**Kick-off: two-legged walking robot kit**

A regional education authority is tendering for two-legged walking robot kits. Students at its technical colleges will build the robot and then program its walk. We plan for 100 kits a year. The colleges keep kits for years, so the tender scores repair: a failed joint drive must be replaceable without breaking the structure.

What the robot must do:
- Stand still in mid-stride, face forward and both soles flat, with the ankles at least 50 mm apart fore and aft.
- Walk 1 m over a level table in two minutes, lifting each foot at least 5 mm.
- Give 0.18 N·m peak at every driven joint. Students will stall the joints, so the mountings must take it.

Limits:
- 0.4 kg ready to run.
- It is stored standing, legs straight, in a bay 200 mm high, 150 mm wide and 150 mm deep.
- Dry classrooms, 10 to 35 °C.
- Assembly with classroom hand tools and glue, no soldering.

Supply:
- A rechargeable pack on board, 7.4 V nominal, good for 8 minutes of walking.
- The pack comes out without tools.
- Charging from the colleges' 5 V USB-C chargers, changing the memory card, and cutting power to all drives must be possible with the body closed.

It must carry the electronics that the course already uses:
- Raspberry Pi Zero computer, 65 x 30 mm, M2.5 holes at 58 x 23 mm.
- Raspberry Pi camera, 25 x 24 mm, M2 holes at 21 x 12.5 mm, looking forward.
- HC-SR04 range sensor, two 16 mm cans at 26 mm centres, looking forward.

The aim is a works cost of €150 per kit, electronics included. Processes and suppliers are open.

## Design

**Standing in mid-stride**

The still pose settles the number of drives. A leg that only turns and rocks sideways needs two drives, but it keeps each foot under its own hip, so one foot cannot stand 50 mm ahead while the face looks forward. I need a swivel, a hip that swings fore and aft, and an ankle that keeps the sole flat: six drives. A fourth axis per leg, for sideways lean, would make the walk easier. It would also raise the stall current from 6 x 0.7 = 4.2 A to 5.6 A, beyond a 5 A converter, and add cost and mass.

Without that axis, the robot shifts its weight by turning. The head swivels 48 to 78° on the standing leg, so that leg's hip and ankle axes lie largely fore and aft under the head, and it bows over that foot. This is the boldest choice here, and only a walking trial will prove it.

With 41 mm between hip and ankle and both legs at 45°, the ankles stand 2 x 41 x sin 45° = 58 mm apart along the legs' swing. With the feet toed out by 16°, 56 mm of that is fore and aft. A knee would add two more drives and height for nothing the brief asks.

**What the joints must hold**

I size at the 0.4 kg limit, 3.9 N. The ankle sees most when the weight sits on the toe edge, 45 mm ahead of it: 3.9 N x 45 mm = 0.176 N·m. A 9 g plastic-geared hobby servo stalls at 0.18 N·m, so the toe can hardly be longer. Its steady rating is 0.06 N·m, so for long spells on one leg the weight line must stay within 15 mm of a pitch axis at 0.4 kg. At my mass estimate of 277 g that becomes 22 mm. Standing still in mid-stride, each leg takes half the weight with the ankle 29 mm from the hip: 2 N x 29 mm = 0.058 N·m at 0.4 kg, which leaves no room for an uneven share. At 277 g it is 0.039 N·m. I expect about 0.1 N·m for a moment as the feet change, which is over the steady rating and under stall.

The swivel lifts little. Turning 277 g at a 50 mm radius through 30° in 0.4 s takes about 0.01 N·m. The quickest planned move is 42° in 0.4 s, 105°/s against the servo's 500°/s. Larger servos would cost more and weigh more.

**One sheet for the whole structure**

At 100 kits a year, moulding tools would swallow the cost aim, and printing would take a machine hours for every kit. I cut all 42 structural pieces, 21 outlines, by laser from 4 mm birch plywood and leave them bare for dry rooms. Every piece must then be flat, so corners become tabs and notches with 0.15 mm of play, which also locate themselves in a student's hands. The notches follow the measured sheet thickness. The swivel's horn screws bite 3.5 mm into the wood; a 3 mm sheet would let their points through.

**The leg, the same at both ends**

Two servos lie end to end in a box, the hip's shaft outward and the ankle's inward. Each case reaches 16.7 mm from its axis toward the middle. Between them go a 4 mm plate and 1.8 mm of air on each side, which makes the 41 mm. The box is 61.4 x 34 x 20.3 mm. Turned over it is the same, so both legs share every piece.

The servos' ears bear on the edges of the middle and end plates, and hot melt beds the cases. A screw through a servo's inner ear would be out of reach behind the glued side plate. Spirit frees the hot melt when a servo fails.

Each hip and ankle turns in a fork. On the drive side, one arm of the servo's own horn lies in a slotted plywood plate. At stall the arm presses with 0.18 / 0.014 = 13 N near its tip, and the slot's flank takes it without screws. The slot lets the joint rock about 0.7° each way. On the other side, a 3 mm shoulder screw runs in the wood and tightens into a flanged brass insert in the leg. Shaft and screw share the load, so the servo's plastic bearing does not carry the leg alone.

The fork's base lies 21.5 mm from the axis. A corner of the leg box sweeps 14.4 mm, and the pocket plate under the yoke top starts at 17.5 mm. The 3.1 mm between them lets the flat leads pass.

**Soles, swivels and the width of the head**

The soles are 82 x 56 mm, and 2 mm apart when side by side. That puts the swivel axes 59.4 mm apart. The swivel servos stand shaft down in the floor with 0.2 mm to the side walls, which gives a head 80 mm wide. The same 72 mm inside takes the 65 mm computer under the roof.

Each swivel hangs on its servo's own bearing. A second bearing would need another layer under the floor. With the weight some 30 mm to one side, the collar takes 3.9 N x 30 mm = 0.12 N·m of tipping, and its play lets the head lean. That lean is still open: it has to be measured before release, and if it uses up the foot lift, the second bearing must go in.

**A lid without bought hinges**

The head splits at half height. A screwed cover would need a tool to reach the pack, so the upper half hinges on plywood hooks round 14 mm discs, and the hook tips stop it at 57°. Computer, camera and range sensor all sit in the lid, so the camera ribbon never crosses the hinge. T-shaped tabs lock the lid's four walls to the roof, and the lower front and rear walls to the floor. The lid sides go on last, pushed sideways over the discs.

**Supply and leads**

Fed straight from a 7.4 V pack, 4.8 V servos would be overdriven. One driver board carries a 5 V 5 A converter for them and a separate 5 V 2 A converter for the computer's side, so a stall does not drag the computer down. Walking takes up to 2.1 A from the pack, so 0.4 Ah lasts 0.4 / 2.1 x 60 = 11 minutes. The pack stands on edge in front of the board under a hook-and-loop strap. A slide switch in the rear wall cuts both converters, a USB-C socket sits at the board's rear edge behind its own opening, and a 20 mm window in the lid faces the memory card.

The leg leads run inside the leg, loop freely behind the hip, and rise through a slot at the rear of the floor. A cable tie above the slot takes any pull.

**Building and repairing it**

Students glue feet, yokes and leg boxes, slide in the servos, and set the end plates over the leads. Swivel servos, walls and board go onto the floor. Yokes, legs and feet follow, each held by a centre screw and, at hip and ankle, an idler screw. The lid closes the build. The driver board, the switch's wires and the sensor's socket arrive soldered.

**Against the brief**

- Mid-stride pose: met, 56 mm fore and aft, at the estimated 0.31 kg; at 0.4 kg the hips would have no margin for holding it long.
- 1 m in two minutes: to be tested. Planned steps of 56 mm in 3.6 s give 64 s without slip. I expect some slewing at each step.
- Foot lift of 5 mm: to be tested; 10 to 15 mm is planned.
- 0.18 N·m peak: not shown. The servo's rated stall only equals it, so it has to be measured at the joints on the 5 V rail; if it falls short, a stronger servo is needed. The wooden mountings are to be tested. Repeated stalls will wear plastic gears, so the computer cuts the servo supply after two seconds.
- 0.4 kg: met, though my 277 g is low. The plywood as drawn is some 250 cm³, 170 g at 0.68 g/cm³, and bought parts add about 140 g: 0.31 kg, to be weighed. Torques figured at 277 g rise by an eighth.
- Storage bay: met. It stands 171 mm high and 114 mm wide, and 102 mm deep over toes and hooks, plus about 15 mm of soft lead loops.
- Dry classrooms: met by bare plywood; the temperature range is to be tested.
- Hand tools, glue, no soldering: met, if a glue gun counts, which the authority has yet to be asked.
- Drive replacement: possible without breaking wood, but a leg servo needs spirit and patience. To be tested.
- 7.4 V: met. Eight minutes: 11 by calculation, to be tested.
- Pack out without tools: met, though the lid falls shut unless a hand holds it.
- Charging and switch with the body closed: met. Memory card: to be tested, as only 1.5 mm of it stands past the computer's edge, 6 mm inside the window. If fingers can't grip it, the window must grow.
- Course electronics: met, all on their own hole patterns or cans.
- €150: not costed; parts, cutting and packing must be priced for 100 kits before release. Laser-cut sheet, hobby servos, shared leg pieces and the wooden hinge serve it.

One risk stays with the software. Every driven joint can turn 90° each way, so a careless program can drive one foot into the other. The kit's software must hold joint limits beneath the students' code; none are written yet.

design.py (build123d, millimetres) builds the pieces and their assembly, and ends with product, the parts list, where each made piece names the folder of its shop programs. Its other words: bodies: what moves as one, the first standing still; joins: how the copies of a body hold; joints: a tree, each at 0 in the pose drawn; stops: copies that meet at the end of a range; cables: drawn only; order: each copy with the way it comes from, and how far; show: about six seconds of the product at work; yearly: how many are made in a year; spec: the ratings, loads, sizes and flows of such a product; drives: what moves each axis; balances: it walks, flies, swims or balances. Part 1 of 2:

FILE: design.py
"""Plywood biped kit: a hinged box head on two legs, each with a swivel, a hip and an ankle servo."""
import math

from build123d import *


# ---------------------------------------------------------------- sheet and fits
T = 4  # birch plywood; every notch and mortise follows the sheet's measured thickness
FIT = 0.15  # play of a glued tab in its notch or mortise
SEAM = 0.25  # gap between lid and tub
M2_HOLE, M25_HOLE = 2.2, 2.9  # clearance holes

# ---------------------------------------------------------------- micro servo, 9 g; z = 0 is the ears' underside
SERVO_L, SERVO_W = 22.8, 12.2
SERVO_UP, SERVO_DOWN = 6.8, 15.9  # case above and below z = 0
SERVO_AXIS = 6.1  # shaft from the lead's end of the case
SERVO_MID = SERVO_AXIS - SERVO_L / 2
SERVO_EARS, EAR_T, EAR_PITCH, EAR_HOLE = 32.3, 2.5, 27.8, 2.1
COLLAR_D, COLLAR_H = 11.6, 4
GEAR_COVER_D, GEAR_COVER_X = 5.6, -6.6
SPLINE_D, SPLINE_ROOT, SPLINE_TEETH, SPLINE_H = 4.8, 4.4, 21, 3
SPLINE_TOP = SERVO_UP + COLLAR_H + SPLINE_H
SPLINE_THREAD = 4  # depth of the M2 thread
OUTPUT_GEAR_D, OUTPUT_GEAR_H = 9.6, 2.5  # turns inside the collar
LEAD_Z = 4 - SERVO_DOWN
WIRE = 1.1  # one core of a flat lead

# two-arm horn
HORN_REACH, HORN_T = 16, 1.5
HORN_ROOT_W, HORN_TIP_W = 6, 4
HUB_D, HUB_H = 7.2, 5.2
HORN_FOOT = SERVO_UP + COLLAR_H + 0.8
HORN_TOP = HORN_FOOT + HUB_H
HORN_SEAT = HORN_TOP - HORN_T  # the arms' face that lies on the wood
HORN_WELL_D, HORN_WELL_H = 4.6, 1.6  # for the centre screw's head
HORN_HOLES, HORN_HOLE_D = range(4, 15, 2), 1
HUB_HOLE = HUB_D + 0.2
KEYHOLE = SPLINE_D + 0.3  # lets the spline slide in behind the horn
HORN_SCREW_R, HORN_SCREW_D, HORN_SCREW_L = 8, 1.4, 5  # two screws hold a yoke on its horn, 0.5 clear of the servo's collar
HORN_SCREW_HOLE, HORN_SCREW_PILOT = 1.5, 1

# ---------------------------------------------------------------- head; z = 0 is the floor's underside
HEAD, HEAD_H, SPLIT = 80, 72, 36
OUT, IN = HEAD / 2, HEAD / 2 - T  # the walls' faces
CEILING = HEAD_H - T
TEE_NECK, TEE_W, TEE_H, TEE_BEVEL, TEE_AT = 10, 18, 2, 1, 20  # T-shaped tabs that lock roof and floor
FLOOR_TAB_W, FLOOR_TAB_X = 5, 24
TUB_FRONT_TAB, TUB_REAR_TAB = (17, 22), (11.5, 16.5)  # the tub sides' tabs, from and to
LID_FINGER_Z = 28  # the lid's front corners reach down to here, and rest on the tub front
LID_TENON = 10
LID_FRONT_TENON_Z, LID_REAR_TENON_Z = 52, 56
LUG_OUT, LUG_FRONT, LUG_REAR = 2, (43, 61), (48, 64)  # wood round the lid sides' mortises
DISC_R, HOOK_R, LID_OPEN = 7, 15, 57
DISC_LAND = 5.5  # the tub rear is glued to each hinge disc over this height, and relieves its neck
EYE_PITCH, EYE_Z, EYE_HOLE = 26, 52.5, 16.4  # HC-SR04, whose cans stand 25.7 to 26.3 apart
TONGUE_W, TONGUE_Z = 28, 10.5
MOUTH_D, MOUTH_Z = 11.5, 19.5
CAMERA_HOLES = [(y, MOUTH_Z + z) for y in (-10.5, 10.5) for z in (0, 12.5)]  # Raspberry Pi camera, 21 x 12.5
COMPUTER_HOLES = [(x, y) for x in (-11.5, 11.5) for y in (-29, 29)]  # Raspberry Pi Zero, 58 x 23
SWIVEL_X, SWIVEL_Y = 2, 29.7
SWIVEL_Z = T + EAR_T  # the servos stand shaft down, with their ears on the floor
WINDOW_PLAY = 0.5  # round the servos in the floor
EAR_HOLES = [(SWIVEL_X - SERVO_MID + k * EAR_PITCH / 2, side * SWIVEL_Y) for side in (-1, 1) for k in (-1, 1)]
SQUARE_NUT, SQUARE_NUT_H = 4, 1.2  # DIN 562 M2, on the servos' ears
LEAD_SLOT_X, LEAD_SLOT_L, LEAD_SLOT_W = -31, 16, 5  # in the floor
SWITCH_Y, SWITCH_Z = -21, 9.5  # in the tub rear, under the driver board
PORT_Y, PORT_W, PORT_H, PORT_R = 24, 14, 8.4, 2  # in the tub rear, for the grip of a USB-C plug
CARD_X, CARD_Y = -2, -26.5  # the memory card on the computer
CARD_WINDOW, CARD_WINDOW_Z, CARD_WINDOW_R = 20, 54, 4  # in the lid's left side; it also lets the warm air out
STRAP_W, STRAP_T, STRAP_SLOT = 10, 1, 3  # hook-and-loop strap round the cell and through the floor

# ---------------------------------------------------------------- leg
LEG = 41  # hip to ankle
LEG_IN = 13  # the side plates' inner faces, from the middle
LEG_OUT = LEG_IN + T
LEG_CAVITY = SERVO_W + 0.1  # follows the servos' measured width
LEG_END = SERVO_AXIS + 0.1 + T  # the box beyond each axis
LEG_TABS = [(-7, 5), (-34, -22)]  # a side plate's tabs, from its idler axis
PLATE_TAB_W = 5
EAR_Y = LEG_IN - SERVO_UP  # the ears' underside, from the middle
END_TAB_Y = (EAR_Y - LEG_IN) / 2
LEG_SLOT_W, END_SLOT, MIDDLE_BRIDGE = 4, (-11.3, 0.3), 3  # ways for the leads
INSERT_HOLE, KNURL_D, KNURL_TEETH, INSERT_L = 3.2, 3.6, 16, 4  # M2 insert of an idler pivot
FLANGE_D, FLANGE_T = 4.8, 0.5  # its flange keeps leg and fork apart
SHOULDER_D, SHOULDER_L, IDLER_THREAD = 3, 4.5, 3.5  # the idler screw tightens on its shoulder
IDLER_HOLE = SHOULDER_D + 0.3

# ---------------------------------------------------------------- yoke and foot
FORK_IN = LEG_OUT + FLANGE_T
FORK_OUT = FORK_IN + T
AXIS_H = 21.5  # a pitch axis from the yoke top or the sole
YOKE_W, YOKE_OFFSET = 25, 1.3  # the leg's middle lies this far outside the swivel axis
CHEEK_END, CHEEK_BEVEL = 11, 9
CHEEK_TAB_W, CHEEK_TAB_X = 5, 7.2
HORN_PLATE_W, HORN_PLATE_END, HORN_PLATE_BEVEL = 21.5, 1, 5
HORN_SLOT_END, HORN_SLOT_PLAY = 17.3, 0.1
UPRIGHT_W, UPRIGHT_END, UPRIGHT_BEVEL, UPRIGHT_TAB_W = 32, 6, 10, 11
HEEL, TOE, SOLE_INNER, SOLE_OUTER, SOLE_BEVEL = 37, 45, 30, 26, 10  # from the ankle

TOE_OUT, STRIDE, SERVO_TURN = 16, 45, 90
RIGHT, LEFT = -1, 1
ANKLE_Z = T + AXIS_H
HIP_Z = ANKLE_Z + LEG * math.cos(math.radians(STRIDE))
FLOOR_Z = HIP_Z + AXIS_H + HORN_SEAT - SWIVEL_Z

# ---------------------------------------------------------------- electronics
CAN_D, CAN_H, CAN_PROUD, MESH_D, MESH_DEPTH = 16, 12, 2.5, 13, 0.5
SONAR_L, SONAR_W, SONAR_T = 45, 20, 1.6
SONAR_X = OUT + CAN_PROUD - CAN_H  # its board's front
SONAR_PINS_Z = -8.5  # a keyed socket is soldered here in place of the bare pins
SPACER_H = 3  # behind the tongue
CAMERA_W, CAMERA_H, CAMERA_T, CAMERA_LOW = 25, 24, 1, 9.5
CAMERA_X = IN - SPACER_H
LENS_D, LENS_H, GLASS_D = 11, 7, 3
COMPUTER_L, COMPUTER_W, COMPUTER_T = 65, 30, 1.4
COMPUTER_STANDOFF_H = 10
COMPUTER_Z = CEILING - COMPUTER_STANDOFF_H - COMPUTER_T  # its parts face down
PITCH, PIN, PIN_OUT, PIN_TAIL, PIN_HOLE = 2.54, 0.64, 6, 3, 1.0  # pin headers
PLUG_H, CONTACT_GRIP = 14, 0.04  # a plug's contacts are this much narrower than the pins
XH_PITCH, XH_W, XH_H, XH_PLUG_H, XH_FLOOR, XH_OFFSET = 2.5, 5.75, 7, 7.8, 2, 0.5  # JST XH
VH_PITCH, VH_END, VH_W, VH_BASE, VH_H, VH_OFFSET = 3.96, 1.95, 6.8, 3.2, 16.5, 1.4  # JST VH
VH_PIN, VH_PIN_TOP, VH_TAIL, VH_HOLE = 1.14, 10.9, 3.7, 1.7
COMPUTER_PLUG_ROWS, KEY_PIN = 6, 9  # the plug covers pins 1 to 12; a spare ground pin is clipped off and its way is blanked
BOARD_T, BOARD_R = 1.6, 1  # driver board
BOARD_REAR, BOARD_STEP, BOARD_FRONT = 0.5 - IN, -10, 10  # wide behind the swivel servos, narrow between them
BOARD_WIDE, BOARD_NARROW = 32.5, 23.2  # from the middle
BOARD_NOTCH_X, BOARD_NOTCH_Y = -27, 9.5  # the leg leads come up through this notch
BOARD_HOLES, BOARD_HOLE_D = [(x, side * y) for x, y in ((-13.2, 29.3), (6.8, 20)) for side in (RIGHT, LEFT)], 2.7
STANDOFF_H, STANDOFF_AF = 12, 5
BOARD_Z = T + STANDOFF_H
BOARD_TOP = BOARD_Z + BOARD_T
HEADER_Y = 4.4
SERVO_HEADERS = {(joint, side): (x, side * HEADER_Y) for joint, x in (("swivel", -15), ("hip", -23), ("ankle", -19)) for side in (RIGHT, LEFT)}
XH_SOCKETS = {"sonar": (4, -3, 18.6, 180), "link": (7, 6.3, -1.25, 90)}  # ways, x, y, turn
VH_SOCKETS = {"power": (3, -3, -17.3, 0), "switch": (2, -15, -20.3, 0)}
SOCKETS = XH_SOCKETS | VH_SOCKETS
USB_W, USB_L, USB_H, USB_WALL = 8.94, 6.8, 3.16, 0.3  # USB-C socket; its mouth is flush with the board's rear edge
USB_LEGS, USB_LEG_SLOT = [(x, y) for x in (-4.32, 4.32) for y in (-0.8, 3)], (1.2, 0.6)
USB_X = BOARD_REAR + USB_L / 2
CELL_L, CELL_H, CELL_T, CELL_X = 42, 25, 12.5, 18.5  # two cells 602535, on edge in front of the board
CELL_LEAD_Y, POWER_WIRE = -17, 1.4
SWITCH_L, SWITCH_W, SWITCH_H, SWITCH_TAG, SWITCH_TAGS = 12.7, 6.6, 6.4, 3.5, (-4.7, 0)  # slide switch
SWITCH_EARS, SWITCH_EAR_T, SWITCH_PITCH = 24, 0.6, 19
KNOB, KNOB_H, SLIDER_T, SWITCH_TRAVEL = 3.9, 10, 1.5, 2.5  # the knob stands 6 proud of the wall
RISER_PITCH = 2.8  # between the hip and the ankle leads where they come up through the floor
TIE_W, TIE_T, TIE_HEAD = 2.5, 1, (5, 3.6, 4.7)  # cable tie round these leads

UP = (Align.CENTER, Align.CENTER, Align.MIN)
DOWN = (Align.CENTER, Align.CENTER, Align.MAX)


# ================================================================ sketch features
def span(x0, x1, y0, y1, mode=Mode.ADD):
    """A rectangle between limits."""
    with Locations(((x0 + x1) / 2, (y0 + y1) / 2)):
        Rectangle(abs(x1 - x0), abs(y1 - y0), mode=mode)


def mortises(places, w, h):
    """Room for tabs of w by h."""
    with Locations(*places):
        Rectangle(w + FIT, h + FIT, mode=Mode.SUBTRACT)


def notches(places, width, along):
    """Notches one sheet deep, centred on an edge that runs along X or Y."""
    with Locations(*places):
        Rectangle(width + FIT, 2 * T, rotation=90 * (along == Axis.Y), mode=Mode.SUBTRACT)


def holes(places, d):
    with Locations(*places):
        Circle(d / 2, mode=Mode.SUBTRACT)


def tee_tabs(places, root, way):
    """Tabs that pass a sheet and spread over its far face; way is 1 upward, -1 downward."""
    neck = T + FIT / 2
    half = [(TEE_NECK / 2, 0), (TEE_NECK / 2, neck), (TEE_W / 2, neck), (TEE_W / 2, T + TEE_H - TEE_BEVEL), (TEE_W / 2 - TEE_BEVEL, T + TEE_H)]
    with Locations(*[Location((x, root), 90 - 90 * way) for x in places]):
        Polygon(*half, *[(-x, y) for x, y in reversed(half)], align=None)


def lug(width, end, bevel):
    """A plate from the base at y = AXIS_H to a bevelled end beyond the axis."""
    half = [(width / 2 - bevel, -end), (width / 2, bevel - end), (width / 2, AXIS_H)]
    Polygon(*half, *[(-x, y) for x, y in reversed(half)], align=None)


def arm(reach, play=0.0, turn=0, mode=Mode.ADD):
    """One arm of a horn, tapering from the axis along +y to a round tip."""
    tip, root, centre = HORN_TIP_W / 2 + play, HORN_ROOT_W / 2 + play, reach - HORN_TIP_W / 2 - play
    with Locations(Location((0, 0), turn)):
        Polygon((root, 0), (tip, centre), (-tip, centre), (-root, 0), align=None, mode=mode)
        with Locations((0, centre)):
            Circle(tip, mode=mode)


def teeth(tip_d, root_d, count, mode=Mode.ADD):
    """A spline or a straight knurl."""
    step = math.pi / count
    radii = [(tip_d, root_d)[k % 2] / 2 for k in range(2 * count)]
    Polygon(*[(r * math.cos(k * step), r * math.sin(k * step)) for k, r in enumerate(radii)], align=None, mode=mode)


def spline(play=0.0):
    teeth(SPLINE_D + 2 * play, SPLINE_ROOT + 2 * play, SPLINE_TEETH)


def row(count, pitch):
    return [(k - (count - 1) / 2) * pitch for k in range(count)]


# ================================================================ lid
def make_roof():
    with BuildPart() as roof:
        with BuildSketch():
            Rectangle(HEAD, HEAD)
            notches([(x, y) for x in (-TEE_AT, TEE_AT) for y in (-OUT, OUT)], TEE_NECK, Axis.X)
            notches([(-OUT, 0), (OUT, 0)], TEE_NECK, Axis.Y)
            holes(COMPUTER_HOLES, M25_HOLE)
        extrude(amount=T)
    return roof.part


def lid_wall():
    """A side of the lid, with its hinge hook."""
    with Locations((-OUT, SPLIT)):
        Circle(HOOK_R)
    span(-OUT, 0, 0, SPLIT + SEAM, Mode.SUBTRACT)  # leaves the hook's tip under the hinge
    span(-OUT, OUT, SPLIT + SEAM, CEILING)
    holes([(-OUT, SPLIT)], 2 * (DISC_R + SEAM))
    span(IN + SEAM, OUT, LID_FINGER_Z, SPLIT + SEAM)
    span(OUT, OUT + LUG_OUT, *LUG_FRONT)
    span(-OUT - LUG_OUT, -OUT, *LUG_REAR)
    mortises([(OUT - T / 2, LID_FRONT_TENON_Z), (T / 2 - OUT, LID_REAR_TENON_Z)], T, LID_TENON)
    tee_tabs((-TEE_AT, TEE_AT), CEILING, 1)


def make_lid_side():
    with BuildPart() as side:
        with BuildSketch():
            lid_wall()
        extrude(amount=T)
    return side.part


def make_lid_card_side():
    with BuildPart() as side:
        with BuildSketch():
            lid_wall()
            with Locations((CARD_X, CARD_WINDOW_Z)):  # finger and thumb reach the memory card
                RectangleRounded(CARD_WINDOW, CARD_WINDOW, CARD_WINDOW_R, mode=Mode.SUBTRACT)
        extrude(amount=T)
    return side.part


def make_lid_front():
    with BuildPart() as front:
        with BuildSketch():
            span(-IN, IN, SPLIT + SEAM, CEILING)
            span(-TONGUE_W / 2, TONGUE_W / 2, TONGUE_Z, SPLIT + SEAM)
            with Locations((0, LID_FRONT_TENON_Z)):
                Rectangle(HEAD, LID_TENON)
            tee_tabs((0,), CEILING, 1)
            holes([(y, EYE_Z) for y in row(2, EYE_PITCH)], EYE_HOLE)
            holes([(0, MOUTH_Z)], MOUTH_D)
            holes(CAMERA_HOLES, M2_HOLE)
        extrude(amount=T)
    return front.part


def make_lid_rear():
    with BuildPart() as rear:
        with BuildSketch():
            span(-IN, IN, SPLIT + DISC_R + 2 * SEAM, CEILING)
            span(SEAM - IN, IN - SEAM, SPLIT + SEAM, CEILING)  # runs between the hinge discs
            with Locations((0, LID_REAR_TENON_Z)):
                Rectangle(HEAD, LID_TENON)
            tee_tabs((0,), CEILING, 1)
        extrude(amount=T)
    return rear.part


# ================================================================ tub
def make_tub_side():
    stop = math.radians(LID_OPEN)
    with BuildPart() as side:
        with BuildSketch():
            span(-IN, IN, T, SPLIT)
            with BuildSketch(mode=Mode.SUBTRACT):  # the notch that the hook's tip swings into
                with Locations((-OUT, SPLIT)):
                    Circle(HOOK_R + SEAM)
                    Polygon((0, 0), (0, -OUT), (OUT * math.sin(stop), -OUT * math.cos(stop)), align=None, mode=Mode.INTERSECT)
            with Locations((-OUT, SPLIT)):
                Circle(DISC_R)
            span(IN, OUT, *TUB_FRONT_TAB)
            span(-OUT, -IN, *TUB_REAR_TAB)
            with Locations((-FLOOR_TAB_X, T / 2), (FLOOR_TAB_X, T / 2)):
                Rectangle(FLOOR_TAB_W, T)
        extrude(amount=T)
    return side.part


def tub_wall(tab, shoulder):
    """Front or rear of the tub: fingers up to the shoulder, and room for the lid above it."""
    span(-OUT, OUT, T, shoulder)
    span(SEAM - IN, IN - SEAM, shoulder, SPLIT)
    notches([(y, sum(tab) / 2) for y in (-OUT, OUT)], tab[1] - tab[0], Axis.Y)
    tee_tabs((-TEE_AT, TEE_AT), T, -1)


def make_tub_front():
    with BuildPart() as front:
        with BuildSketch():
            tub_wall(TUB_FRONT_TAB, LID_FINGER_Z)
            span(-TONGUE_W / 2 - SEAM, TONGUE_W / 2 + SEAM, TONGUE_Z - SEAM, SPLIT, Mode.SUBTRACT)
        extrude(amount=T)
    return front.part


def make_tub_rear():
    with BuildPart() as rear:
        with BuildSketch():
            tub_wall(TUB_REAR_TAB, SPLIT - HOOK_R - SEAM)
            span(-IN, IN, SPLIT - DISC_LAND, SPLIT)
            with Locations((SWITCH_Y, SWITCH_Z)):  # the slide switch
                Rectangle(KNOB + SWITCH_TRAVEL + 1, KNOB + 1, mode=Mode.SUBTRACT)
                holes([(y, 0) for y in row(2, SWITCH_PITCH)], M2_HOLE)
            with Locations((PORT_Y, BOARD_TOP + USB_H / 2)):  # the charging port
                RectangleRounded(PORT_W, PORT_H, PORT_R, mode=Mode.SUBTRACT)
        extrude(amount=T)
    return rear.part


def make_floor():
    with BuildPart() as floor:
        with BuildSketch():
            Rectangle(HEAD, HEAD)
            notches([(x, y) for x in (-FLOOR_TAB_X, FLOOR_TAB_X) for y in (-OUT, OUT)], FLOOR_TAB_W, Axis.X)
            notches([(x, y) for x in (-OUT, OUT) for y in (-TEE_AT, TEE_AT)], TEE_NECK, Axis.Y)
            with Locations(*[(SWIVEL_X - SERVO_MID, side * SWIVEL_Y) for side in (RIGHT, LEFT)]):
                Rectangle(SERVO_L + WINDOW_PLAY, SERVO_W + WINDOW_PLAY, mode=Mode.SUBTRACT)  # 9 g servo
            with Locations((LEAD_SLOT_X, 0)):
                SlotOverall(LEAD_SLOT_L, LEAD_SLOT_W, rotation=90, mode=Mode.SUBTRACT)
            with Locations(*[(CELL_X + x, 0) for x in row(2, CELL_T + STRAP_SLOT)]):
                Rectangle(STRAP_SLOT, STRAP_W + 1, mode=Mode.SUBTRACT)  # for the cell's strap
            holes(EAR_HOLES, M2_HOLE)
            holes(BOARD_HOLES, M25_HOLE)
        extrude(amount=T)
    return floor.part


# ================================================================ yoke; y points outward from the leg's middle
def make_yoke_top():
    tabs = (-CHEEK_TAB_X, CHEEK_TAB_X)
    with BuildPart() as top:
        with BuildSketch():
            span(-YOKE_W / 2, YOKE_W / 2, -FORK_OUT, FORK_OUT + T)
            mortises([(x, FORK_IN + T / 2) for x in tabs], CHEEK_TAB_W, T)
            notches([(x, -FORK_OUT) for x in tabs], CHEEK_TAB_W, Axis.X)
            notches([(0, FORK_OUT + T)], PLATE_TAB_W, Axis.X)
            holes([(0, -YOKE_OFFSET)], HUB_HOLE)
            holes([(0, y - YOKE_OFFSET) for y in row(2, 2 * HORN_SCREW_R)], HORN_SCREW_PILOT)
        extrude(amount=T)
    return top.part


def make_yoke_pocket_plate():
    with BuildPart() as plate:
        with BuildSketch():
            Rectangle(YOKE_W, 2 * FORK_IN)
            with Locations((0, -YOKE_OFFSET)):  # the swivel horn's pocket
                Circle(HUB_HOLE / 2, mode=Mode.SUBTRACT)
                arm(HORN_REACH + HORN_SLOT_PLAY, HORN_SLOT_PLAY, mode=Mode.SUBTRACT)
                arm(HORN_REACH + HORN_SLOT_PLAY, HORN_SLOT_PLAY, 180, Mode.SUBTRACT)
                span(-HORN_TIP_W / 2 - HORN_SLOT_PLAY, HORN_TIP_W / 2 + HORN_SLOT_PLAY, -FORK_IN, 0, Mode.SUBTRACT)
        extrude(amount=T)
    return plate.part


def cheek():
    lug(YOKE_W, CHEEK_END, CHEEK_BEVEL)
    with Locations((-CHEEK_TAB_X, AXIS_H + T / 2), (CHEEK_TAB_X, AXIS_H + T / 2)):
        Rectangle(CHEEK_TAB_W, T)


def keyhole(end):
    holes([(0, 0)], HUB_HOLE)
    span(-KEYHOLE / 2, KEYHOLE / 2, -end, 0, Mode.SUBTRACT)


def make_drive_cheek():
    with BuildPart() as plate:
        with BuildSketch():
            cheek()
            keyhole(CHEEK_END)
        extrude(amount=T)
    return plate.part


def make_idler_cheek():
    with BuildPart() as plate:
        with BuildSketch():
            cheek()
            holes([(0, 0)], IDLER_HOLE)
        extrude(amount=T)
    return plate.part


def make_horn_plate():
    with BuildPart() as plate:
        with BuildSketch():
            lug(HORN_PLATE_W, HORN_PLATE_END, HORN_PLATE_BEVEL)
            span(-PLATE_TAB_W / 2, PLATE_TAB_W / 2, AXIS_H, AXIS_H + T)
            arm(HORN_SLOT_END, HORN_SLOT_PLAY, mode=Mode.SUBTRACT)
            holes([(0, 0)], HUB_HOLE)
            span(-HUB_HOLE / 2, HUB_HOLE / 2, -HORN_PLATE_END, 0, Mode.SUBTRACT)
        extrude(amount=T)
    return plate.part


# ================================================================ leg box: the same at both ends, turned over
def make_leg_wall():
    end = LEG / 2 + LEG_END
    with BuildPart() as wall:
        with BuildSketch():
            Rectangle(2 * LEG_OUT, 2 * end)
            for turn in (0, 180):
                with Locations(Location((0, 0), turn)):
                    for low, high in LEG_TABS:
                        notches([(-LEG_OUT, (LEG + low + high) / 2)], high - low, Axis.Y)
                    notches([(END_TAB_Y, end)], PLATE_TAB_W, Axis.X)
            mortises([(0, 0)], PLATE_TAB_W, T)
        extrude(amount=T)
    return wall.part


def make_leg_side():
    half, foot = LEG_CAVITY / 2, LEG_TABS[-1][0]
    with BuildPart() as side:
        with BuildSketch():
            span(-half, half, foot, LEG_END)
            for low, high in LEG_TABS:
                span(-half - T, half + T, low, high)
            notches([(0, LEG_END)], T, Axis.X)
            holes([(0, -LEG - GEAR_COVER_X)], GEAR_COVER_D + 0.2)  # open to the end: the far servo's gear cover slides in
            holes([(0, 0)], INSERT_HOLE)
        extrude(amount=T)
    return side.part


def make_leg_end_plate():
    half = LEG_CAVITY / 2
    with BuildPart() as plate:
        with BuildSketch():
            span(-LEG_IN, EAR_Y, -half, half)
            span(-LEG_OUT, -LEG_IN, -T / 2, T / 2)
            with Locations((END_TAB_Y, 0)):
                Rectangle(PLATE_TAB_W, LEG_CAVITY + 2 * T)
            span(*END_SLOT, -LEG_SLOT_W / 2, LEG_SLOT_W / 2, Mode.SUBTRACT)
        extrude(amount=T)
    return plate.part


def make_leg_middle_plate():
    with BuildPart() as plate:
        with BuildSketch():
            Rectangle(2 * EAR_Y, LEG_CAVITY)  # its edges back the inner ear of each servo
            Rectangle(PLATE_TAB_W, LEG_CAVITY + 2 * T)
            span(-EAR_Y, EAR_Y - MIDDLE_BRIDGE, -LEG_SLOT_W / 2, LEG_SLOT_W / 2, Mode.SUBTRACT)  # open, so that the ankle's lead is laid in
        extrude(amount=T)
    return plate.part


# ================================================================ foot
def make_sole():
    with BuildPart() as sole:
        with BuildSketch() as outline:
            span(-HEEL, TOE, -SOLE_INNER, SOLE_OUTER)
            chamfer(outline.vertices(), SOLE_BEVEL)
            mortises([(0, y) for y in row(2, FORK_IN + FORK_OUT)], UPRIGHT_TAB_W, T)
            mortises([(0, -FORK_OUT - T / 2)], PLATE_TAB_W, T)
        extrude(amount=T)
    return sole.part


def upright():
    lug(UPRIGHT_W, UPRIGHT_END, UPRIGHT_BEVEL)
    span(-UPRIGHT_TAB_W / 2, UPRIGHT_TAB_W / 2, AXIS_H, AXIS_H + T)


def make_drive_upright():
    with BuildPart() as plate:
        with BuildSketch():
            upright()
            keyhole(UPRIGHT_END)
        extrude(amount=T)
    return plate.part


def make_idler_upright():
    with BuildPart() as plate:
        with BuildSketch():
            upright()
            holes([(0, 0)], IDLER_HOLE)
        extrude(amount=T)
    return plate.part


# ================================================================ driver board
def socket_pins(name):
    ways, x, y, turn = SOCKETS[name]
    pitch = XH_PITCH if name in XH_SOCKETS else VH_PITCH
    return [(x + k * math.cos(math.radians(turn)), y + k * math.sin(math.radians(turn))) for k in row(ways, pitch)]


def make_driver_board():
    with BuildPart() as board:
        with BuildSketch() as outline:
            span(BOARD_REAR, BOARD_STEP, -BOARD_WIDE, BOARD_WIDE)
            span(BOARD_STEP, BOARD_FRONT, -BOARD_NARROW, BOARD_NARROW)
            span(BOARD_REAR, BOARD_NOTCH_X, -BOARD_NOTCH_Y, BOARD_NOTCH_Y, Mode.SUBTRACT)
            fillet(outline.vertices(), BOARD_R)
            holes(BOARD_HOLES, BOARD_HOLE_D)
            holes([(x, y + k) for x, y in SERVO_HEADERS.values() for k in row(3, PITCH)], PIN_HOLE)
            holes([pin for name in XH_SOCKETS for pin in socket_pins(name)], PIN_HOLE)
            holes([pin for name in VH_SOCKETS for pin in socket_pins(name)], VH_HOLE)
            with Locations(*[(USB_X + y, PORT_Y - x) for x, y in USB_LEGS]):
                SlotOverall(*USB_LEG_SLOT, mode=Mode.SUBTRACT)
        extrude(amount=BOARD_T)
    return board.part


# ================================================================ bought: servo
def make_servo_case():
    with BuildPart() as case:
        with BuildSketch(Plane.XY.offset(-SERVO_DOWN)):
            with Locations((SERVO_MID, 0)):
                RectangleRounded(SERVO_L, SERVO_W, 0.6)
        extrude(amount=SERVO_DOWN + SERVO_UP)
        for z in (3.6, -10.2):  # seams between cover, middle and bottom
            with BuildSketch(Plane.XY.offset(z)):
                with Locations((SERVO_MID, 0)):
                    Rectangle(SERVO_L + 1, SERVO_W + 1)
                    Rectangle(SERVO_L - 0.5, SERVO_W - 0.5, mode=Mode.SUBTRACT)
            extrude(amount=0.25, mode=Mode.SUBTRACT)
        with BuildSketch():
            with Locations((SERVO_MID, 0)):
                RectangleRounded(SERVO_EARS, SERVO_W, 1)
                holes([(x, 0) for x in row(2, EAR_PITCH)], EAR_HOLE)
        extrude(amount=EAR_T)
        with BuildSketch(Plane.XY.offset(SERVO_UP)):
            Circle(COLLAR_D / 2)
            with Locations((GEAR_COVER_X, 0)):
                Circle(GEAR_COVER_D / 2)
        extrude(amount=COLLAR_H)
        with Locations((0, 0, SERVO_UP - 0.05)):
            Cylinder(OUTPUT_GEAR_D / 2 + 0.1, OUTPUT_GEAR_H + 0.1, align=UP, mode=Mode.SUBTRACT)
            Cylinder(SPLINE_D / 2 + 0.05, 2 * COLLAR_H, align=UP, mode=Mode.SUBTRACT)
        with Locations((SERVO_AXIS, 0, LEAD_Z)):
            Box(3, 3 * WIRE + 0.6, WIRE + 0.6, mode=Mode.SUBTRACT)  # where the lead comes out
    return case.part


def make_servo_output():
    with BuildPart() as output:
        with Locations((0, 0, SERVO_UP)):
            Cylinder(OUTPUT_GEAR_D / 2, OUTPUT_GEAR_H, align=UP)
            Cylinder(SPLINE_D / 2, COLLAR_H, align=UP)
        with BuildSketch(Plane.XY.offset(SPLINE_TOP)):
            spline()
        extrude(amount=-SPLINE_H)
        with Locations((0, 0, SPLINE_TOP)):
            Hole(1, SPLINE_THREAD)  # M2
    return output.part


def two_arm_horn(screw_hole):
    with BuildPart() as part:
        with Locations((0, 0, HORN_FOOT)):
            Cylinder(HUB_D / 2, HUB_H, align=UP)
        with BuildSketch(Plane.XY.offset(HORN_SEAT)):
            arm(HORN_REACH)
            arm(HORN_REACH, turn=180)
            for r in HORN_HOLES:
                holes([(0, -r), (0, r)], screw_hole if r == HORN_SCREW_R else HORN_HOLE_D)
        extrude(amount=HORN_T)
        with BuildSketch(Plane.XY.offset(HORN_FOOT)):
            spline(0.01)
        extrude(amount=SPLINE_TOP - HORN_FOOT, mode=Mode.SUBTRACT)
        with Locations((0, 0, HORN_TOP)):
            CounterBoreHole(M2_HOLE / 2, HORN_WELL_D / 2, HORN_WELL_H)
    return part.part


def make_horn():
    return two_arm_horn(HORN_HOLE_D)


def make_swivel_horn():
    """The same horn, with two of its holes opened for screws."""
    return two_arm_horn(HORN_SCREW_HOLE)


# ================================================================ bought: fasteners
def pan_screw(d, length, head_d, head_h, shoulder=None):
    """Cross-recessed pan head on z = 0, shank down; shoulder: its diameter and length."""
    with BuildPart() as screw:
        with BuildSketch(Plane.XZ):
            with BuildLine():
                tip = [(0.38 * d, -length), (d / 2, 0.12 * d - length)]
                neck = [(d / 2, -shoulder[1]), (shoulder[0] / 2, -shoulder[1]), (shoulder[0] / 2, 0)] if shoulder else [(d / 2, 0)]
                Polyline((0.3 * head_d, head_h), (0, head_h), (0, -length), *tip, *neck, (head_d / 2, 0), (head_d / 2, 0.45 * head_h))
                RadiusArc((head_d / 2, 0.45 * head_h), (0.3 * head_d, head_h), -0.3 * head_d)
            make_face()
        revolve(axis=Axis.Z)
        with BuildSketch(Plane.XY.offset(head_h)):
            Rectangle(0.54 * head_d, 0.12 * head_d)
            Rectangle(0.12 * head_d, 0.54 * head_d)
        extrude(amount=-0.6 * head_h, mode=Mode.SUBTRACT)
    return screw.part


def make_centre_screw():
    return pan_screw(2, 5, 4, 1.6)


def make_horn_screw():
    return pan_screw(HORN_SCREW_D, HORN_SCREW_L, 2.7, 1.16)


def make_camera_screw():
    return pan_screw(2, 10, 4, 1.6)


def make_roof_screw():
    return pan_screw(2.5, 8, 5, 2.1)


def make_computer_screw():
    return pan_screw(2.5, 6, 5, 2.1)


def make_standoff_screw():
    return pan_screw(2.5, 8, 5, 2.1)


def make_board_screw():
    return pan_screw(2.5, 6, 5, 2.1)


def make_idler_screw():
    return pan_screw(2, SHOULDER_L + IDLER_THREAD, 5, 2, shoulder=(SHOULDER_D, SHOULDER_L))


def make_ear_screw():
    return pan_screw(2, 8, 4, 1.6)


def make_switch_screw():
    return pan_screw(2, 8, 4, 1.6)


def hexagon(across_flats, bore, height):
    with BuildPart() as part:
        with BuildSketch():
            RegularPolygon(across_flats / 2, 6, major_radius=False)
            Circle(bore / 2, mode=Mode.SUBTRACT)
        extrude(amount=height)
    return part.part


def make_camera_nut():
    return hexagon(4, 2, 1.6)


def make_ear_nut():
    """Square, so that the servo's case keeps it from turning."""
    with BuildPart() as nut:
        Box(SQUARE_NUT, SQUARE_NUT, SQUARE_NUT_H, align=UP)
        Hole(1)  # M2
    return nut.part


def make_computer_standoff():
    return hexagon(STANDOFF_AF, 2.5, COMPUTER_STANDOFF_H)


def make_standoff():
    return hexagon(STANDOFF_AF, 2.5, STANDOFF_H)


def sleeve(d, bore, height):
    with BuildPart() as part:
        Cylinder(d / 2, height, align=UP)
        Hole(bore / 2)
    return part.part


def make_idler_insert():
    """The flange stands on z = 0, the knurl points down."""
    with BuildPart() as insert:
        Cylinder(FLANGE_D / 2, FLANGE_T, align=UP)
        with BuildSketch():
            teeth(KNURL_D, INSERT_HOLE - 0.2, KNURL_TEETH)
        extrude(amount=-INSERT_L)
        Hole(1)  # M2
    return insert.part


def make_camera_spacer():
    return sleeve(4, 2.2, SPACER_H)


# ================================================================ bought: plugs and sockets
def grid(columns, rows=1, pitch=PITCH):
    """Places of pins, row by row."""
    return [(x, y) for y in row(rows, pitch) for x in row(columns, pitch)]


def computer_pin(number, rows):
    x, y = grid(2, rows)[number - 1]
    return -x, y


def computer_pins(rows):
    """From pin 1 on, without the key."""
    return [computer_pin(number, rows) for number in range(1, 2 * rows + 1) if number != KEY_PIN]


def pins(places, low, high, mode=Mode.ADD, pin=PIN):
    """Square pins, or the contacts that grip them."""
    side = pin if mode == Mode.ADD else pin - CONTACT_GRIP
    with Locations(*[(x, y, low) for x, y in places]):
        Box(side, side, high - low, align=UP, mode=mode)


def header(columns, rows, places, tail=0.0):
    """A 2.54 mm pin header standing on z = 0."""
    Box(columns * PITCH, rows * PITCH, PITCH, align=UP)
    pins(places, -tail, PITCH + PIN_OUT)


def make_servo_header():
    """The usual unkeyed servo header: 5 V is the middle pin, so a plug put on the wrong way does no harm."""
    with BuildPart() as part:
        header(3, 1, grid(3), PIN_TAIL)
    return part.part


def header_plug(columns, rows, places):
    """A crimp housing, as it sits on a header that stands on z = 0."""
    with BuildPart() as plug:
        with Locations((0, 0, PITCH)):
            Box(columns * PITCH, rows * PITCH, PLUG_H, align=UP)
        pins(places, PITCH, PITCH + PIN_OUT + 0.5, Mode.SUBTRACT)
    return plug.part


def make_servo_plug():
    return header_plug(3, 1, grid(3))


def make_computer_plug():
    """Turned round or shifted along the header, its blanked way meets a pin."""
    return header_plug(2, COMPUTER_PLUG_ROWS, computer_pins(COMPUTER_PLUG_ROWS))


def xh_plug_body(ways, height, mode=Mode.ADD):
    """The plug's section with its two key ribs, standing on the socket's floor."""
    with Locations((0, -XH_OFFSET, XH_FLOOR)):
        Box((ways - 1) * XH_PITCH + 3.3, 4.1, height, align=UP, mode=mode)
        with Locations(*[(x, 2.4) for x in row(2, (ways - 1) * XH_PITCH)]):
            Box(0.8, 1, height, align=UP, mode=mode)


def xh_socket(name):
    ways = SOCKETS[name][0]
    with BuildPart() as socket:
        with Locations((0, -XH_OFFSET)):
            Box((ways - 1) * XH_PITCH + 4.9, XH_W, XH_H, align=UP)
        xh_plug_body(ways, XH_H, Mode.SUBTRACT)
        pins(grid(ways, 1, XH_PITCH), -PIN_TAIL, XH_H - 0.6)
    return socket.part


def xh_plug(name):
    ways = SOCKETS[name][0]
    with BuildPart() as plug:
        xh_plug_body(ways, XH_PLUG_H)
        pins(grid(ways, 1, XH_PITCH), 0, XH_H, Mode.SUBTRACT)
    return plug.part


def vh_socket(name):
    ways = SOCKETS[name][0]
    with BuildPart() as socket:
        with Locations((0, -VH_OFFSET)):
            Box((ways - 1) * VH_PITCH + 2 * VH_END, VH_W, VH_BASE, align=UP)
        pins(grid(ways, 1, VH_PITCH), -VH_TAIL, VH_PIN_TOP, pin=VH_PIN)
        with Locations((0, VH_W / 2 - VH_OFFSET)):
            Box((ways - 1) * VH_PITCH + 1.5, 1.7, 9.4, align=(Align.CENTER, Align.MIN, Align.MIN))  # keys the plug, and takes its latch
    return socket.part


def vh_plug(name):
    ways = SOCKETS[name][0]
    with BuildPart() as plug:
        with Locations((0, -VH_OFFSET, VH_BASE)):
            Box((ways - 1) * VH_PITCH + 2 * VH_END, VH_W, VH_H - VH_BASE, align=UP)  # without its latch
        pins(grid(ways, 1, VH_PITCH), VH_BASE, VH_PIN_TOP + 0.5, Mode.SUBTRACT, VH_PIN)
    return plug.part


def make_power_socket():
    return vh_socket("power")


def make_switch_socket():
    return vh_socket("switch")


def make_sonar_socket():
    return xh_socket("sonar")


def make_link_socket():
    return xh_socket("link")


def make_power_plug():
    return vh_plug("power")


def make_switch_plug():
    return vh_plug("switch")


def make_sonar_plug():
    return xh_plug("sonar")


def make_link_plug():
    return xh_plug("link")


def make_charge_socket():
    """USB-C receptacle on z = 0, its mouth toward -y; four legs go into the board."""
    with BuildPart() as socket:
        with BuildSketch(Plane.XZ):
            with Locations((0, USB_H / 2)):
                RectangleRounded(USB_W, USB_H, 1.3)
        extrude(amount=USB_L / 2, both=True)
        with BuildSketch(Plane.XZ.offset(USB_L / 2)):
            with Locations((0, USB_H / 2)):
                RectangleRounded(USB_W - 2 * USB_WALL, USB_H - 2 * USB_WALL, 1)
                Rectangle(6.7, 0.7, mode=Mode.SUBTRACT)  # the tongue
        extrude(amount=-6.2, mode=Mode.SUBTRACT)
        with Locations(*[(x, y, USB_H / 2) for x, y in USB_LEGS]):
            Box(USB_WALL, 0.8, USB_H / 2 + 1, align=DOWN)
    return socket.part


# ================================================================ bought: sensors, computer and supply
def make_sonar_board():
    """Its front is z = 0."""
    with BuildPart() as board:
        with BuildSketch():
            Rectangle(SONAR_L, SONAR_W)
            holes([(x, y) for x in row(2, SONAR_L - 4) for y in row(2, SONAR_W - 3.5)], 1.8)
            holes([(x, SONAR_PINS_Z) for x in row(4, PITCH)], PIN_HOLE)
        extrude(amount=-SONAR_T)
        with BuildSketch():
            with Locations((0, 7.5)):
                SlotOverall(10, 4)  # crystal
        extrude(amount=3.5)
        with Locations(*[(x, 1, -SONAR_T) for x in row(3, 14)]):
            Box(4, 9, 1.5, align=DOWN)  # chips
    return board.part


def make_sonar_can():
    with BuildPart() as can:
        Cylinder(CAN_D / 2, CAN_H, align=UP)
        fillet(can.edges().sort_by(Axis.Z)[-1], 0.7)
        with Locations((0, 0, CAN_H)):
            Hole(MESH_D / 2, 2 * MESH_DEPTH)
    return can.part


def make_sonar_mesh():
    with BuildPart() as mesh:
        with Locations((0, 0, CAN_H - MESH_DEPTH)):
            Cylinder(MESH_D / 2, MESH_DEPTH, align=DOWN)
            with PolarLocations(0, 2, angular_range=180), GridLocations(0.9, 0, 13, 1):
                Box(0.3, MESH_D, 0.15, align=DOWN, mode=Mode.SUBTRACT)  # the weave
    return mesh.part


def make_camera_board():
    """Its front is z = 0, the lens on the z axis."""
    with BuildPart() as board:
        with BuildSketch():
            with Locations((0, CAMERA_H / 2 - CAMERA_LOW)):
                RectangleRounded(CAMERA_W, CAMERA_H, 1)
            holes([(y, z - MOUTH_Z) for y, z in CAMERA_HOLES], M2_HOLE)
        extrude(amount=-CAMERA_T)
        with Locations((0, 2.75 - CAMERA_LOW, -CAMERA_T)):
            Box(20, 5.5, 2.5, align=DOWN)  # ribbon socket
    return board.part


def make_camera_lens():
    with BuildPart() as lens:
        Box(12, 12, 2.5, align=UP)
        Cylinder(LENS_D / 2, LENS_H, align=UP)
        with Locations((0, 0, LENS_H)):
            CounterSinkHole(GLASS_D / 2, LENS_D / 2 - 1.5, 1.5, 150)
    return lens.part


def make_camera_glass():
    with BuildPart() as glass:
        with Locations((0, 0, LENS_H - 1.5)):
            Cylinder(GLASS_D / 2, 1, align=UP)
        fillet(glass.edges().sort_by(Axis.Z)[-1], 0.4)
    return glass.part


def make_computer():
    """Its parts stand on z = 0. It is worked over its wireless link and fed through its header: the HDMI and USB sockets stay unused."""
    with BuildPart() as board:
        with BuildSketch():
            RectangleRounded(COMPUTER_W, COMPUTER_L, 3)
            holes(COMPUTER_HOLES, 2.75)
        extrude(amount=-COMPUTER_T)
        with Locations((COMPUTER_HOLES[0][0], 0)):
            header(2, 20, computer_pins(20))
        for x, y, w, l, h in (
            (2, -6, 12, 12, 1.2),  # processor
            (11.7, -20.1, 7.6, 11.2, 3.3),  # mini HDMI
            (13, 8.9, 5.6, 7.5, 2.6),  # micro USB, data
            (13, 21.5, 5.6, 7.5, 2.6),  # micro USB, power
            (CARD_X, CARD_Y, 11.5, 15, 1.4),  # memory card in its holder
            (0, 30.5, 16, 4, 1.2),  # camera socket
        ):
            with Locations((x, y)):
                Box(w, l, h, align=UP)
    return board.part


def make_cell():
    with BuildPart() as cell:
        Box(CELL_T, CELL_L, CELL_H, align=UP)
        fillet(cell.edges().filter_by(Axis.Y), 1.8)
    return cell.part


def make_cell_strap():
    """Closed over the cell; z = 0 is the floor's underside."""
    with BuildPart() as strap:
        with BuildSketch(Plane.XZ) as band:
            span(-CELL_T / 2 - STRAP_T, CELL_T / 2 + STRAP_T, -STRAP_T, T + CELL_H + STRAP_T)
            fillet(band.vertices(), STRAP_T)
            span(-CELL_T / 2, CELL_T / 2, 0, T + CELL_H, Mode.SUBTRACT)
            span(-CELL_T / 2, CELL_T / 2, T + CELL_H + STRAP_T, T + CELL_H + 2 * STRAP_T)  # its ends overlap
        extrude(amount=STRAP_W / 2, both=True)
    return strap.part


def make_switch_body():
    """Its face is z = 0, behind the panel; the knob slides along x."""
    with BuildPart() as switch:
        Box(SWITCH_L, SWITCH_W, SWITCH_H, align=DOWN)
        with BuildSketch():
            RectangleRounded(SWITCH_EARS, SWITCH_W, 1.5)
            holes([(x, 0) for x in row(2, SWITCH_PITCH)], M2_HOLE)
        extrude(amount=-SWITCH_EAR_T)
        Box(KNOB + SWITCH_TRAVEL, KNOB + 0.1, SWITCH_EAR_T, align=DOWN, mode=Mode.SUBTRACT)
        with Locations((0, 0, -SWITCH_EAR_T)):
            Box(KNOB + 3 * SWITCH_TRAVEL, KNOB + 1.1, SLIDER_T + 0.1, align=DOWN, mode=Mode.SUBTRACT)
        with Locations(*[(x, 0, -SWITCH_H) for x in SWITCH_TAGS]):
            Box(0.8, 2, SWITCH_TAG, align=DOWN)
    return switch.part


def make_switch_knob():
    with BuildPart() as knob:
        with Locations((0, 0, -SWITCH_EAR_T - 0.05)):
            Box(KNOB + 2 * SWITCH_TRAVEL, KNOB + 1, SLIDER_T, align=DOWN)
            Box(KNOB, KNOB, KNOB_H + SWITCH_EAR_T, align=UP)
        chamfer(knob.edges().group_by(Axis.Z)[-1], 0.3)
    return knob.part


def make_switch_nut():
    return hexagon(4, 2, 1.6)


def make_cable_tie():
    """Drawn tight round the four leg leads, it is too wide for the floor's slot."""
    width, length = RISER_PITCH + WIRE, 2 * HEADER_Y + 3 * WIRE
    with BuildPart() as tie:
        with BuildSketch():
            RectangleRounded(width + 2 * TIE_T, length + 2 * TIE_T, WIRE / 2 + TIE_T)
            RectangleRounded(width, length, WIRE / 2, mode=Mode.SUBTRACT)
        extrude(amount=TIE_W)
        with Locations((0, -length / 2 - TIE_T / 2)):
            Box(*TIE_HEAD, align=(Align.CENTER, Align.MAX, Align.MIN))
    return tie.part


# ================================================================ places
X, Y, Z = Vector(1, 0, 0), Vector(0, 1, 0), Vector(0, 0, 1)
SIDES = (RIGHT, LEFT)
NAME = {RIGHT: "right", LEFT: "left"}


def at(origin, x=X, z=Z):
    return Plane(origin, x, z).location


def fore_aft(y, z=0, x=X):
    """A plate that stands fore and aft, between y and y + T; x = -X turns it upside down."""
    return at((0, y + T, z), x, -Y)


head = Pos(0, 0, FLOOR_Z)
swivel_case = {s: head * at((SWIVEL_X, s * SWIVEL_Y, SWIVEL_Z), -X, -Z) for s in SIDES}
# Yoke and leg have their origin on the hip axis, the foot on the ankle axis; y points outward in all three.
yoke = {s: Pos(SWIVEL_X, s * SWIVEL_Y, HIP_Z) * Rot(0, 0, s * TOE_OUT + 90 - 90 * s) * Pos(0, YOKE_OFFSET, 0) for s in SIDES}
leg = {s: yoke[s] * Rot(0, -STRIDE, 0) for s in SIDES}
foot = {s: leg[s] * Pos(0, 0, -LEG) * Rot(0, STRIDE, 0) for s in SIDES}
leg_ends = [leg[s] * end for end in (Pos(), Pos(0, 0, -LEG) * Rot(180, 0, 0)) for s in SIDES]  # both hips, then both ankles
forks = [yoke[s] for s in SIDES] + [foot[s] * Rot(180, 0, 0) for s in SIDES]  # what each of these turns in
swivel_shaft = [yoke[s] * at((0, -YOKE_OFFSET, AXIS_H + HORN_SEAT), X, -Z) for s in SIDES]
cases = [swivel_case[s] for s in SIDES] + [end * at((0, EAR_Y, 0), Z, Y) for end in leg_ends]
shafts = swivel_shaft + [fork * at((0, EAR_Y, 0), X, Y) for fork in forks]
sole = {RIGHT: foot[RIGHT] * at((0, 0, -AXIS_H), -X, -Z), LEFT: foot[LEFT] * Pos(0, 0, -ANKLE_Z)}
sonar = head * at((SONAR_X, 0, EYE_Z), Y, X)
sensor_socket = sonar * Location((0, SONAR_PINS_Z, -SONAR_T), (180, 0, 0))
camera = head * at((CAMERA_X, 0, MOUTH_Z), Y, X)
computer = head * at((0, 0, COMPUTER_Z), X, -Z)  # its card toward the window on the left
computer_plug = computer * Pos(COMPUTER_HOLES[0][0], (COMPUTER_PLUG_ROWS - 20) * PITCH / 2, 0)
servo_header = {key: head * at((x, y, BOARD_TOP), Y) for key, (x, y) in SERVO_HEADERS.items()}
socket = {name: head * Pos(x, y, BOARD_TOP) * Rot(0, 0, turn) for name, (ways, x, y, turn) in SOCKETS.items()}
horn_screws = [shaft * Pos(0, y, HORN_TOP) for shaft in swivel_shaft for y in row(2, 2 * HORN_SCREW_R)]
switch = head * at((-IN, SWITCH_Y, SWITCH_Z), Y, -X)

if __name__ == "__main__":
    tub_side, yoke_top, pocket_plate = make_tub_side(), make_yoke_top(), make_yoke_pocket_plate()
    drive_cheek, idler_cheek, horn_plate = make_drive_cheek(), make_idler_cheek(), make_horn_plate()
    leg_wall, leg_side, end_plate, middle_plate = make_leg_wall(), make_leg_side(), make_leg_end_plate(), make_leg_middle_plate()
    sole_plate, drive_upright, idler_upright = make_sole(), make_drive_upright(), make_idler_upright()
    servo_case, servo_output, horn, swivel_horn = make_servo_case(), make_servo_output(), make_horn(), make_swivel_horn()
    centre_screw, horn_screw, ear_screw, ear_nut = make_centre_screw(), make_horn_screw(), make_ear_screw(), make_ear_nut()
    idler_screw, idler_insert = make_idler_screw(), make_idler_insert()
    sonar_socket, sonar_plug, switch_screw, switch_nut = make_sonar_socket(), make_sonar_plug(), make_switch_screw(), make_switch_nut()
    standoff, standoff_screw, board_screw = make_standoff(), make_standoff_screw(), make_board_screw()
    pin_header, servo_plug, can, mesh = make_servo_header(), make_servo_plug(), make_sonar_can(), make_sonar_mesh()

    camera_screw, camera_spacer, camera_nut = make_camera_screw(), make_camera_spacer(), make_camera_nut()
    roof_screw, computer_standoff, computer_screw = make_roof_screw(), make_computer_standoff(), make_computer_screw()
    assembly = Compound(children=[
        head * make_floor(),  # Floor-1
        *[head * fore_aft(y) * tub_side for y in (-OUT, IN)],  # Tub side
        head * at((IN, 0, 0), Y, X) * make_tub_front(),  # Tub front-1
        head * at((-OUT, 0, 0), Y, X) * make_tub_rear(),  # Tub rear-1
        head * Pos(0, 0, CEILING) * make_roof(),  # Roof-1
        head * fore_aft(-OUT) * make_lid_side(),  # Lid side-1
        head * fore_aft(IN) * make_lid_card_side(),  # Lid card side-1
        head * at((IN, 0, 0), Y, X) * make_lid_front(),  # Lid front-1
        head * at((-OUT, 0, 0), Y, X) * make_lid_rear(),  # Lid rear-1
        *[yoke[s] * Pos(0, 0, AXIS_H) * yoke_top for s in SIDES],  # Yoke top
        *[yoke[s] * Pos(0, 0, AXIS_H - T) * pocket_plate for s in SIDES],  # Yoke pocket plate
        *[fork * fore_aft(FORK_IN) * drive_cheek for fork in forks[:2]],  # Drive cheek
        *[fork * fore_aft(-FORK_OUT) * idler_cheek for fork in forks[:2]],  # Idler cheek
        *[fork * fore_aft(FORK_OUT) * horn_plate for fork in forks],  # Horn plate
        *[leg[s] * at((x, 0, -LEG / 2), Y, X) * leg_wall for x in (-LEG_CAVITY / 2 - T, LEG_CAVITY / 2) for s in SIDES],  # Leg wall
        *[end * fore_aft(-LEG_OUT) * leg_side for end in leg_ends],  # Leg side
        *[end * at((0, 0, LEG_END - T), Y) * end_plate for end in leg_ends],  # Leg end plate
        *[leg[s] * at((0, 0, -LEG / 2 - T / 2), Y) * middle_plate for s in SIDES],  # Leg middle plate
        *[sole[s] * sole_plate for s in SIDES],  # Sole
        *[fork * fore_aft(FORK_IN) * drive_upright for fork in forks[2:]],  # Drive upright
        *[fork * fore_aft(-FORK_OUT) * idler_upright for fork in forks[2:]],  # Idler upright
        *[place * servo_case for place in cases],  # Servo case
        *[place * servo_output for place in shafts],  # Servo output
        *[place * swivel_horn for place in shafts[:2]],  # Swivel horn
        *[place * horn for place in shafts[2:]],  # Horn
        *[place * horn_screw for place in horn_screws],  # Horn screw
        *[place * Pos(0, 0, HORN_TOP - HORN_WELL_H) * centre_screw for place in shafts],  # Centre screw
        *[head * at((x, y, 0), X, -Z) * ear_screw for x, y in EAR_HOLES],  # Ear screw
        *[head * at((x, y, SWIVEL_Z), Y) * ear_nut for x, y in EAR_HOLES],  # Ear nut
        *[end * at((0, -FORK_IN - SHOULDER_L, 0), X, -Y) * idler_screw for end in leg_ends],  # Idler screw
        *[end * at((0, -LEG_OUT, 0), X, -Y) * idler_insert for end in leg_ends],  # Idler insert
        head * Pos(0, 0, BOARD_Z) * make_driver_board(),  # Driver board-1
        *[head * Pos(x, y, T) * standoff for x, y in BOARD_HOLES],  # Standoff
        *[head * at((x, y, 0), X, -Z) * standoff_screw for x, y in BOARD_HOLES],  # Standoff screw
        *[head * Pos(x, y, BOARD_TOP) * board_screw for x, y in BOARD_HOLES],  # Board screw
        *[place * pin_header for place in servo_header.values()],  # Servo header
        *[place * servo_plug for place in servo_header.values()],  # Servo plug
        socket["power"] * make_power_socket(),  # Power socket-1
        socket["power"] * make_power_plug(),  # Power plug-1
        socket["switch"] * make_switch_socket(),  # Switch socket-1
        socket["switch"] * make_switch_plug(),  # Switch plug-1
        *[place * sonar_socket for place in (socket["sonar"], sensor_socket)],  # Sonar socket
        *[place * sonar_plug for place in (socket["sonar"], sensor_socket)],  # Sonar plug
        socket["link"] * make_link_socket(),  # Link socket-1
        socket["link"] * make_link_plug(),  # Link plug-1
        head * at((USB_X, PORT_Y, BOARD_TOP), -Y) * make_charge_socket(),  # Charge socket-1
        head * Pos(CELL_X, 0, T) * make_cell(),  # Cell-1
        head * Pos(CELL_X, 0, 0) * make_cell_strap(),  # Cell strap-1
        switch * make_switch_body(),  # Switch body-1
        switch * Pos(-SWITCH_TRAVEL / 2, 0, 0) * make_switch_knob(),  # Switch knob-1
        *[switch * Pos(x, 0, T) * switch_screw for x in row(2, SWITCH_PITCH)],  # Switch screw
        *[switch * at((x, 0, -SWITCH_EAR_T), Y, -Z) * switch_nut for x in row(2, SWITCH_PITCH)],  # Switch nut
        head * Pos(LEAD_SLOT_X, 0, T) * make_cable_tie(),  # Cable tie-1
        sonar * make_sonar_board(),  # Sonar board-1
        *[sonar * Pos(x, 0, 0) * can for x in row(2, EYE_PITCH)],  # Sonar can
        *[sonar * Pos(x, 0, 0) * Rot(0, 0, -45) * mesh for x in row(2, EYE_PITCH)],  # Sonar mesh
        camera * make_camera_board(),  # Camera board-1
        camera * make_camera_lens(),  # Camera lens-1
        camera * make_camera_glass(),  # Camera glass-1
        *[head * at((OUT, y, z), Y, X) * camera_screw for y, z in CAMERA_HOLES],  # Camera screw
        *[head * at((CAMERA_X, y, z), Y, X) * camera_spacer for y, z in CAMERA_HOLES],  # Camera spacer
        *[head * at((CAMERA_X - CAMERA_T, y, z), Y, -X) * camera_nut for y, z in CAMERA_HOLES],  # Camera nut
        computer * make_computer(),  # Computer-1
        computer_plug * make_computer_plug(),  # Computer plug-1
        *[head * Pos(x, y, HEAD_H) * roof_screw for x, y in COMPUTER_HOLES],  # Roof screw
        *[head * Pos(x, y, CEILING - COMPUTER_STANDOFF_H) * computer_standoff for x, y in COMPUTER_HOLES],  # Computer standoff
        *[computer * Pos(x, y, 0) * computer_screw for x, y in COMPUTER_HOLES],  # Computer screw
    ])


# ================================================================ product
def copies(name, count):
    return [f"{name}-{k + 1}" for k in range(count)]


def wood(name):
    return {"folder": name.lower().replace(" ", "_"), "material": "plywood", "finish": "maple"}


def unit(name, material, finish, grams, **more):
    return {"bought": name, "material": material, "finish": finish, "grams": grams, **more}


def thread(male, d, pitch, start, end):
    return {"male": male, "d": d, "pitch": pitch, "from": [0, 0, start], "to": [0, 0, end]}


def hexagon_standoff(length):
    return unit(f"hexagon standoff M2.5 x {length}, female-female, 5 across flats, aluminium", "aluminium", "aluminium", 0.045 * length,
                threads=[thread(False, 2.5, 0.45, end, length / 2) for end in (0, length)])


def point(place, *xyz):
    return list((place * Pos(*xyz)).position)


def way(place, *xyz):
    return list((place * Pos(*xyz)).position - place.position)


def put(name, direction, travel=30):
    return {"put": [name] if isinstance(name, str) else name, "from": list(direction), "travel": travel}


WOODEN = ["Floor", "Tub side", "Tub front", "Tub rear", "Roof", "Lid side", "Lid card side", "Lid front", "Lid rear", "Yoke top", "Yoke pocket plate",
          "Drive cheek", "Idler cheek", "Horn plate", "Leg wall", "Leg side", "Leg end plate", "Leg middle plate", "Sole", "Drive upright", "Idler upright"]
SERVO = "hobby servo SG90 micro 9 g, plastic gears, 4.8 V, 0.18 N m, 0.7 A, lead 300 mm"
SONAR = "ultrasonic range sensor HC-SR04, 5 V 15 mA"
CAMERA = "camera module OV5647 for Raspberry Pi, 3.3 V 0.25 A"
SWITCH = "panel slide switch with ears, on-off, knob 10 long, 6 A 28 V"
# Screws in metal threads are set with a plastic-safe threadlocker
pieces = {
    **{name: wood(name) for name in WOODEN},
    "Driver board": {"folder": "driver_board", "material": "FR4", "finish": "green"},
    "Servo case": unit(SERVO, "PC", "#1c2fa8 plastic", 8.3),
    "Servo output": unit(SERVO, "acetal (POM)", "white plastic", 0.3, threads=[thread(False, 2, 0.4, SPLINE_TOP, SPLINE_TOP - SPLINE_THREAD)]),
    "Horn": unit("two-arm servo horn 32 mm, 21 teeth", "acetal (POM)", "white plastic", 0.4),
    "Swivel horn": unit("two-arm servo horn 32 mm, 21 teeth, two holes opened to 1.5", "acetal (POM)", "white plastic", 0.4),
    "Horn screw": {"bought": "TAPPING 1.4x5"},
    "Centre screw": {"bought": "ISO7045 M2x5"},
    "Ear screw": {"bought": "ISO7045 M2x8"},
    "Ear nut": unit("square nut DIN 562 M2", "steel", "zinc plated", 0.12, threads=[thread(False, 2, 0.4, 0, SQUARE_NUT_H)]),
    "Idler screw": unit("pan head shoulder screw 3 x 4.5, M2, cross recess", "steel", "zinc plated", 0.55, threads=[thread(True, 2, 0.4, -SHOULDER_L, -SHOULDER_L - IDLER_THREAD)]),
    "Idler insert": unit("knurled press-in insert M2 x 4 with flange", "brass", "brass", 0.25, threads=[thread(False, 2, 0.4, FLANGE_T, -INSERT_L)]),
    "Standoff": hexagon_standoff(STANDOFF_H),
    "Standoff screw": {"bought": "ISO7045 M2.5x8"},
    "Board screw": {"bought": "ISO7045 M2.5x6"},
    "Servo header": unit("header strip, 3 pins at 2.54 mm, 3 A", "brass", "black plastic", 0.18),
    "Servo plug": unit("JR crimp plug, 3 ways, 2.54 mm pitch, 3 A", "PA6", "black plastic", 0.4),
    **{f"{name.title()} socket": unit(f"JST XH board socket, {ways} ways, 3 A", "PA6", "white plastic", 0.15 * ways) for name, (ways, *_) in XH_SOCKETS.items()},
    **{f"{name.title()} plug": unit(f"JST XH plug, {ways} ways, 3 A", "PA6", "white plastic", 0.12 * ways) for name, (ways, *_) in XH_SOCKETS.items()},
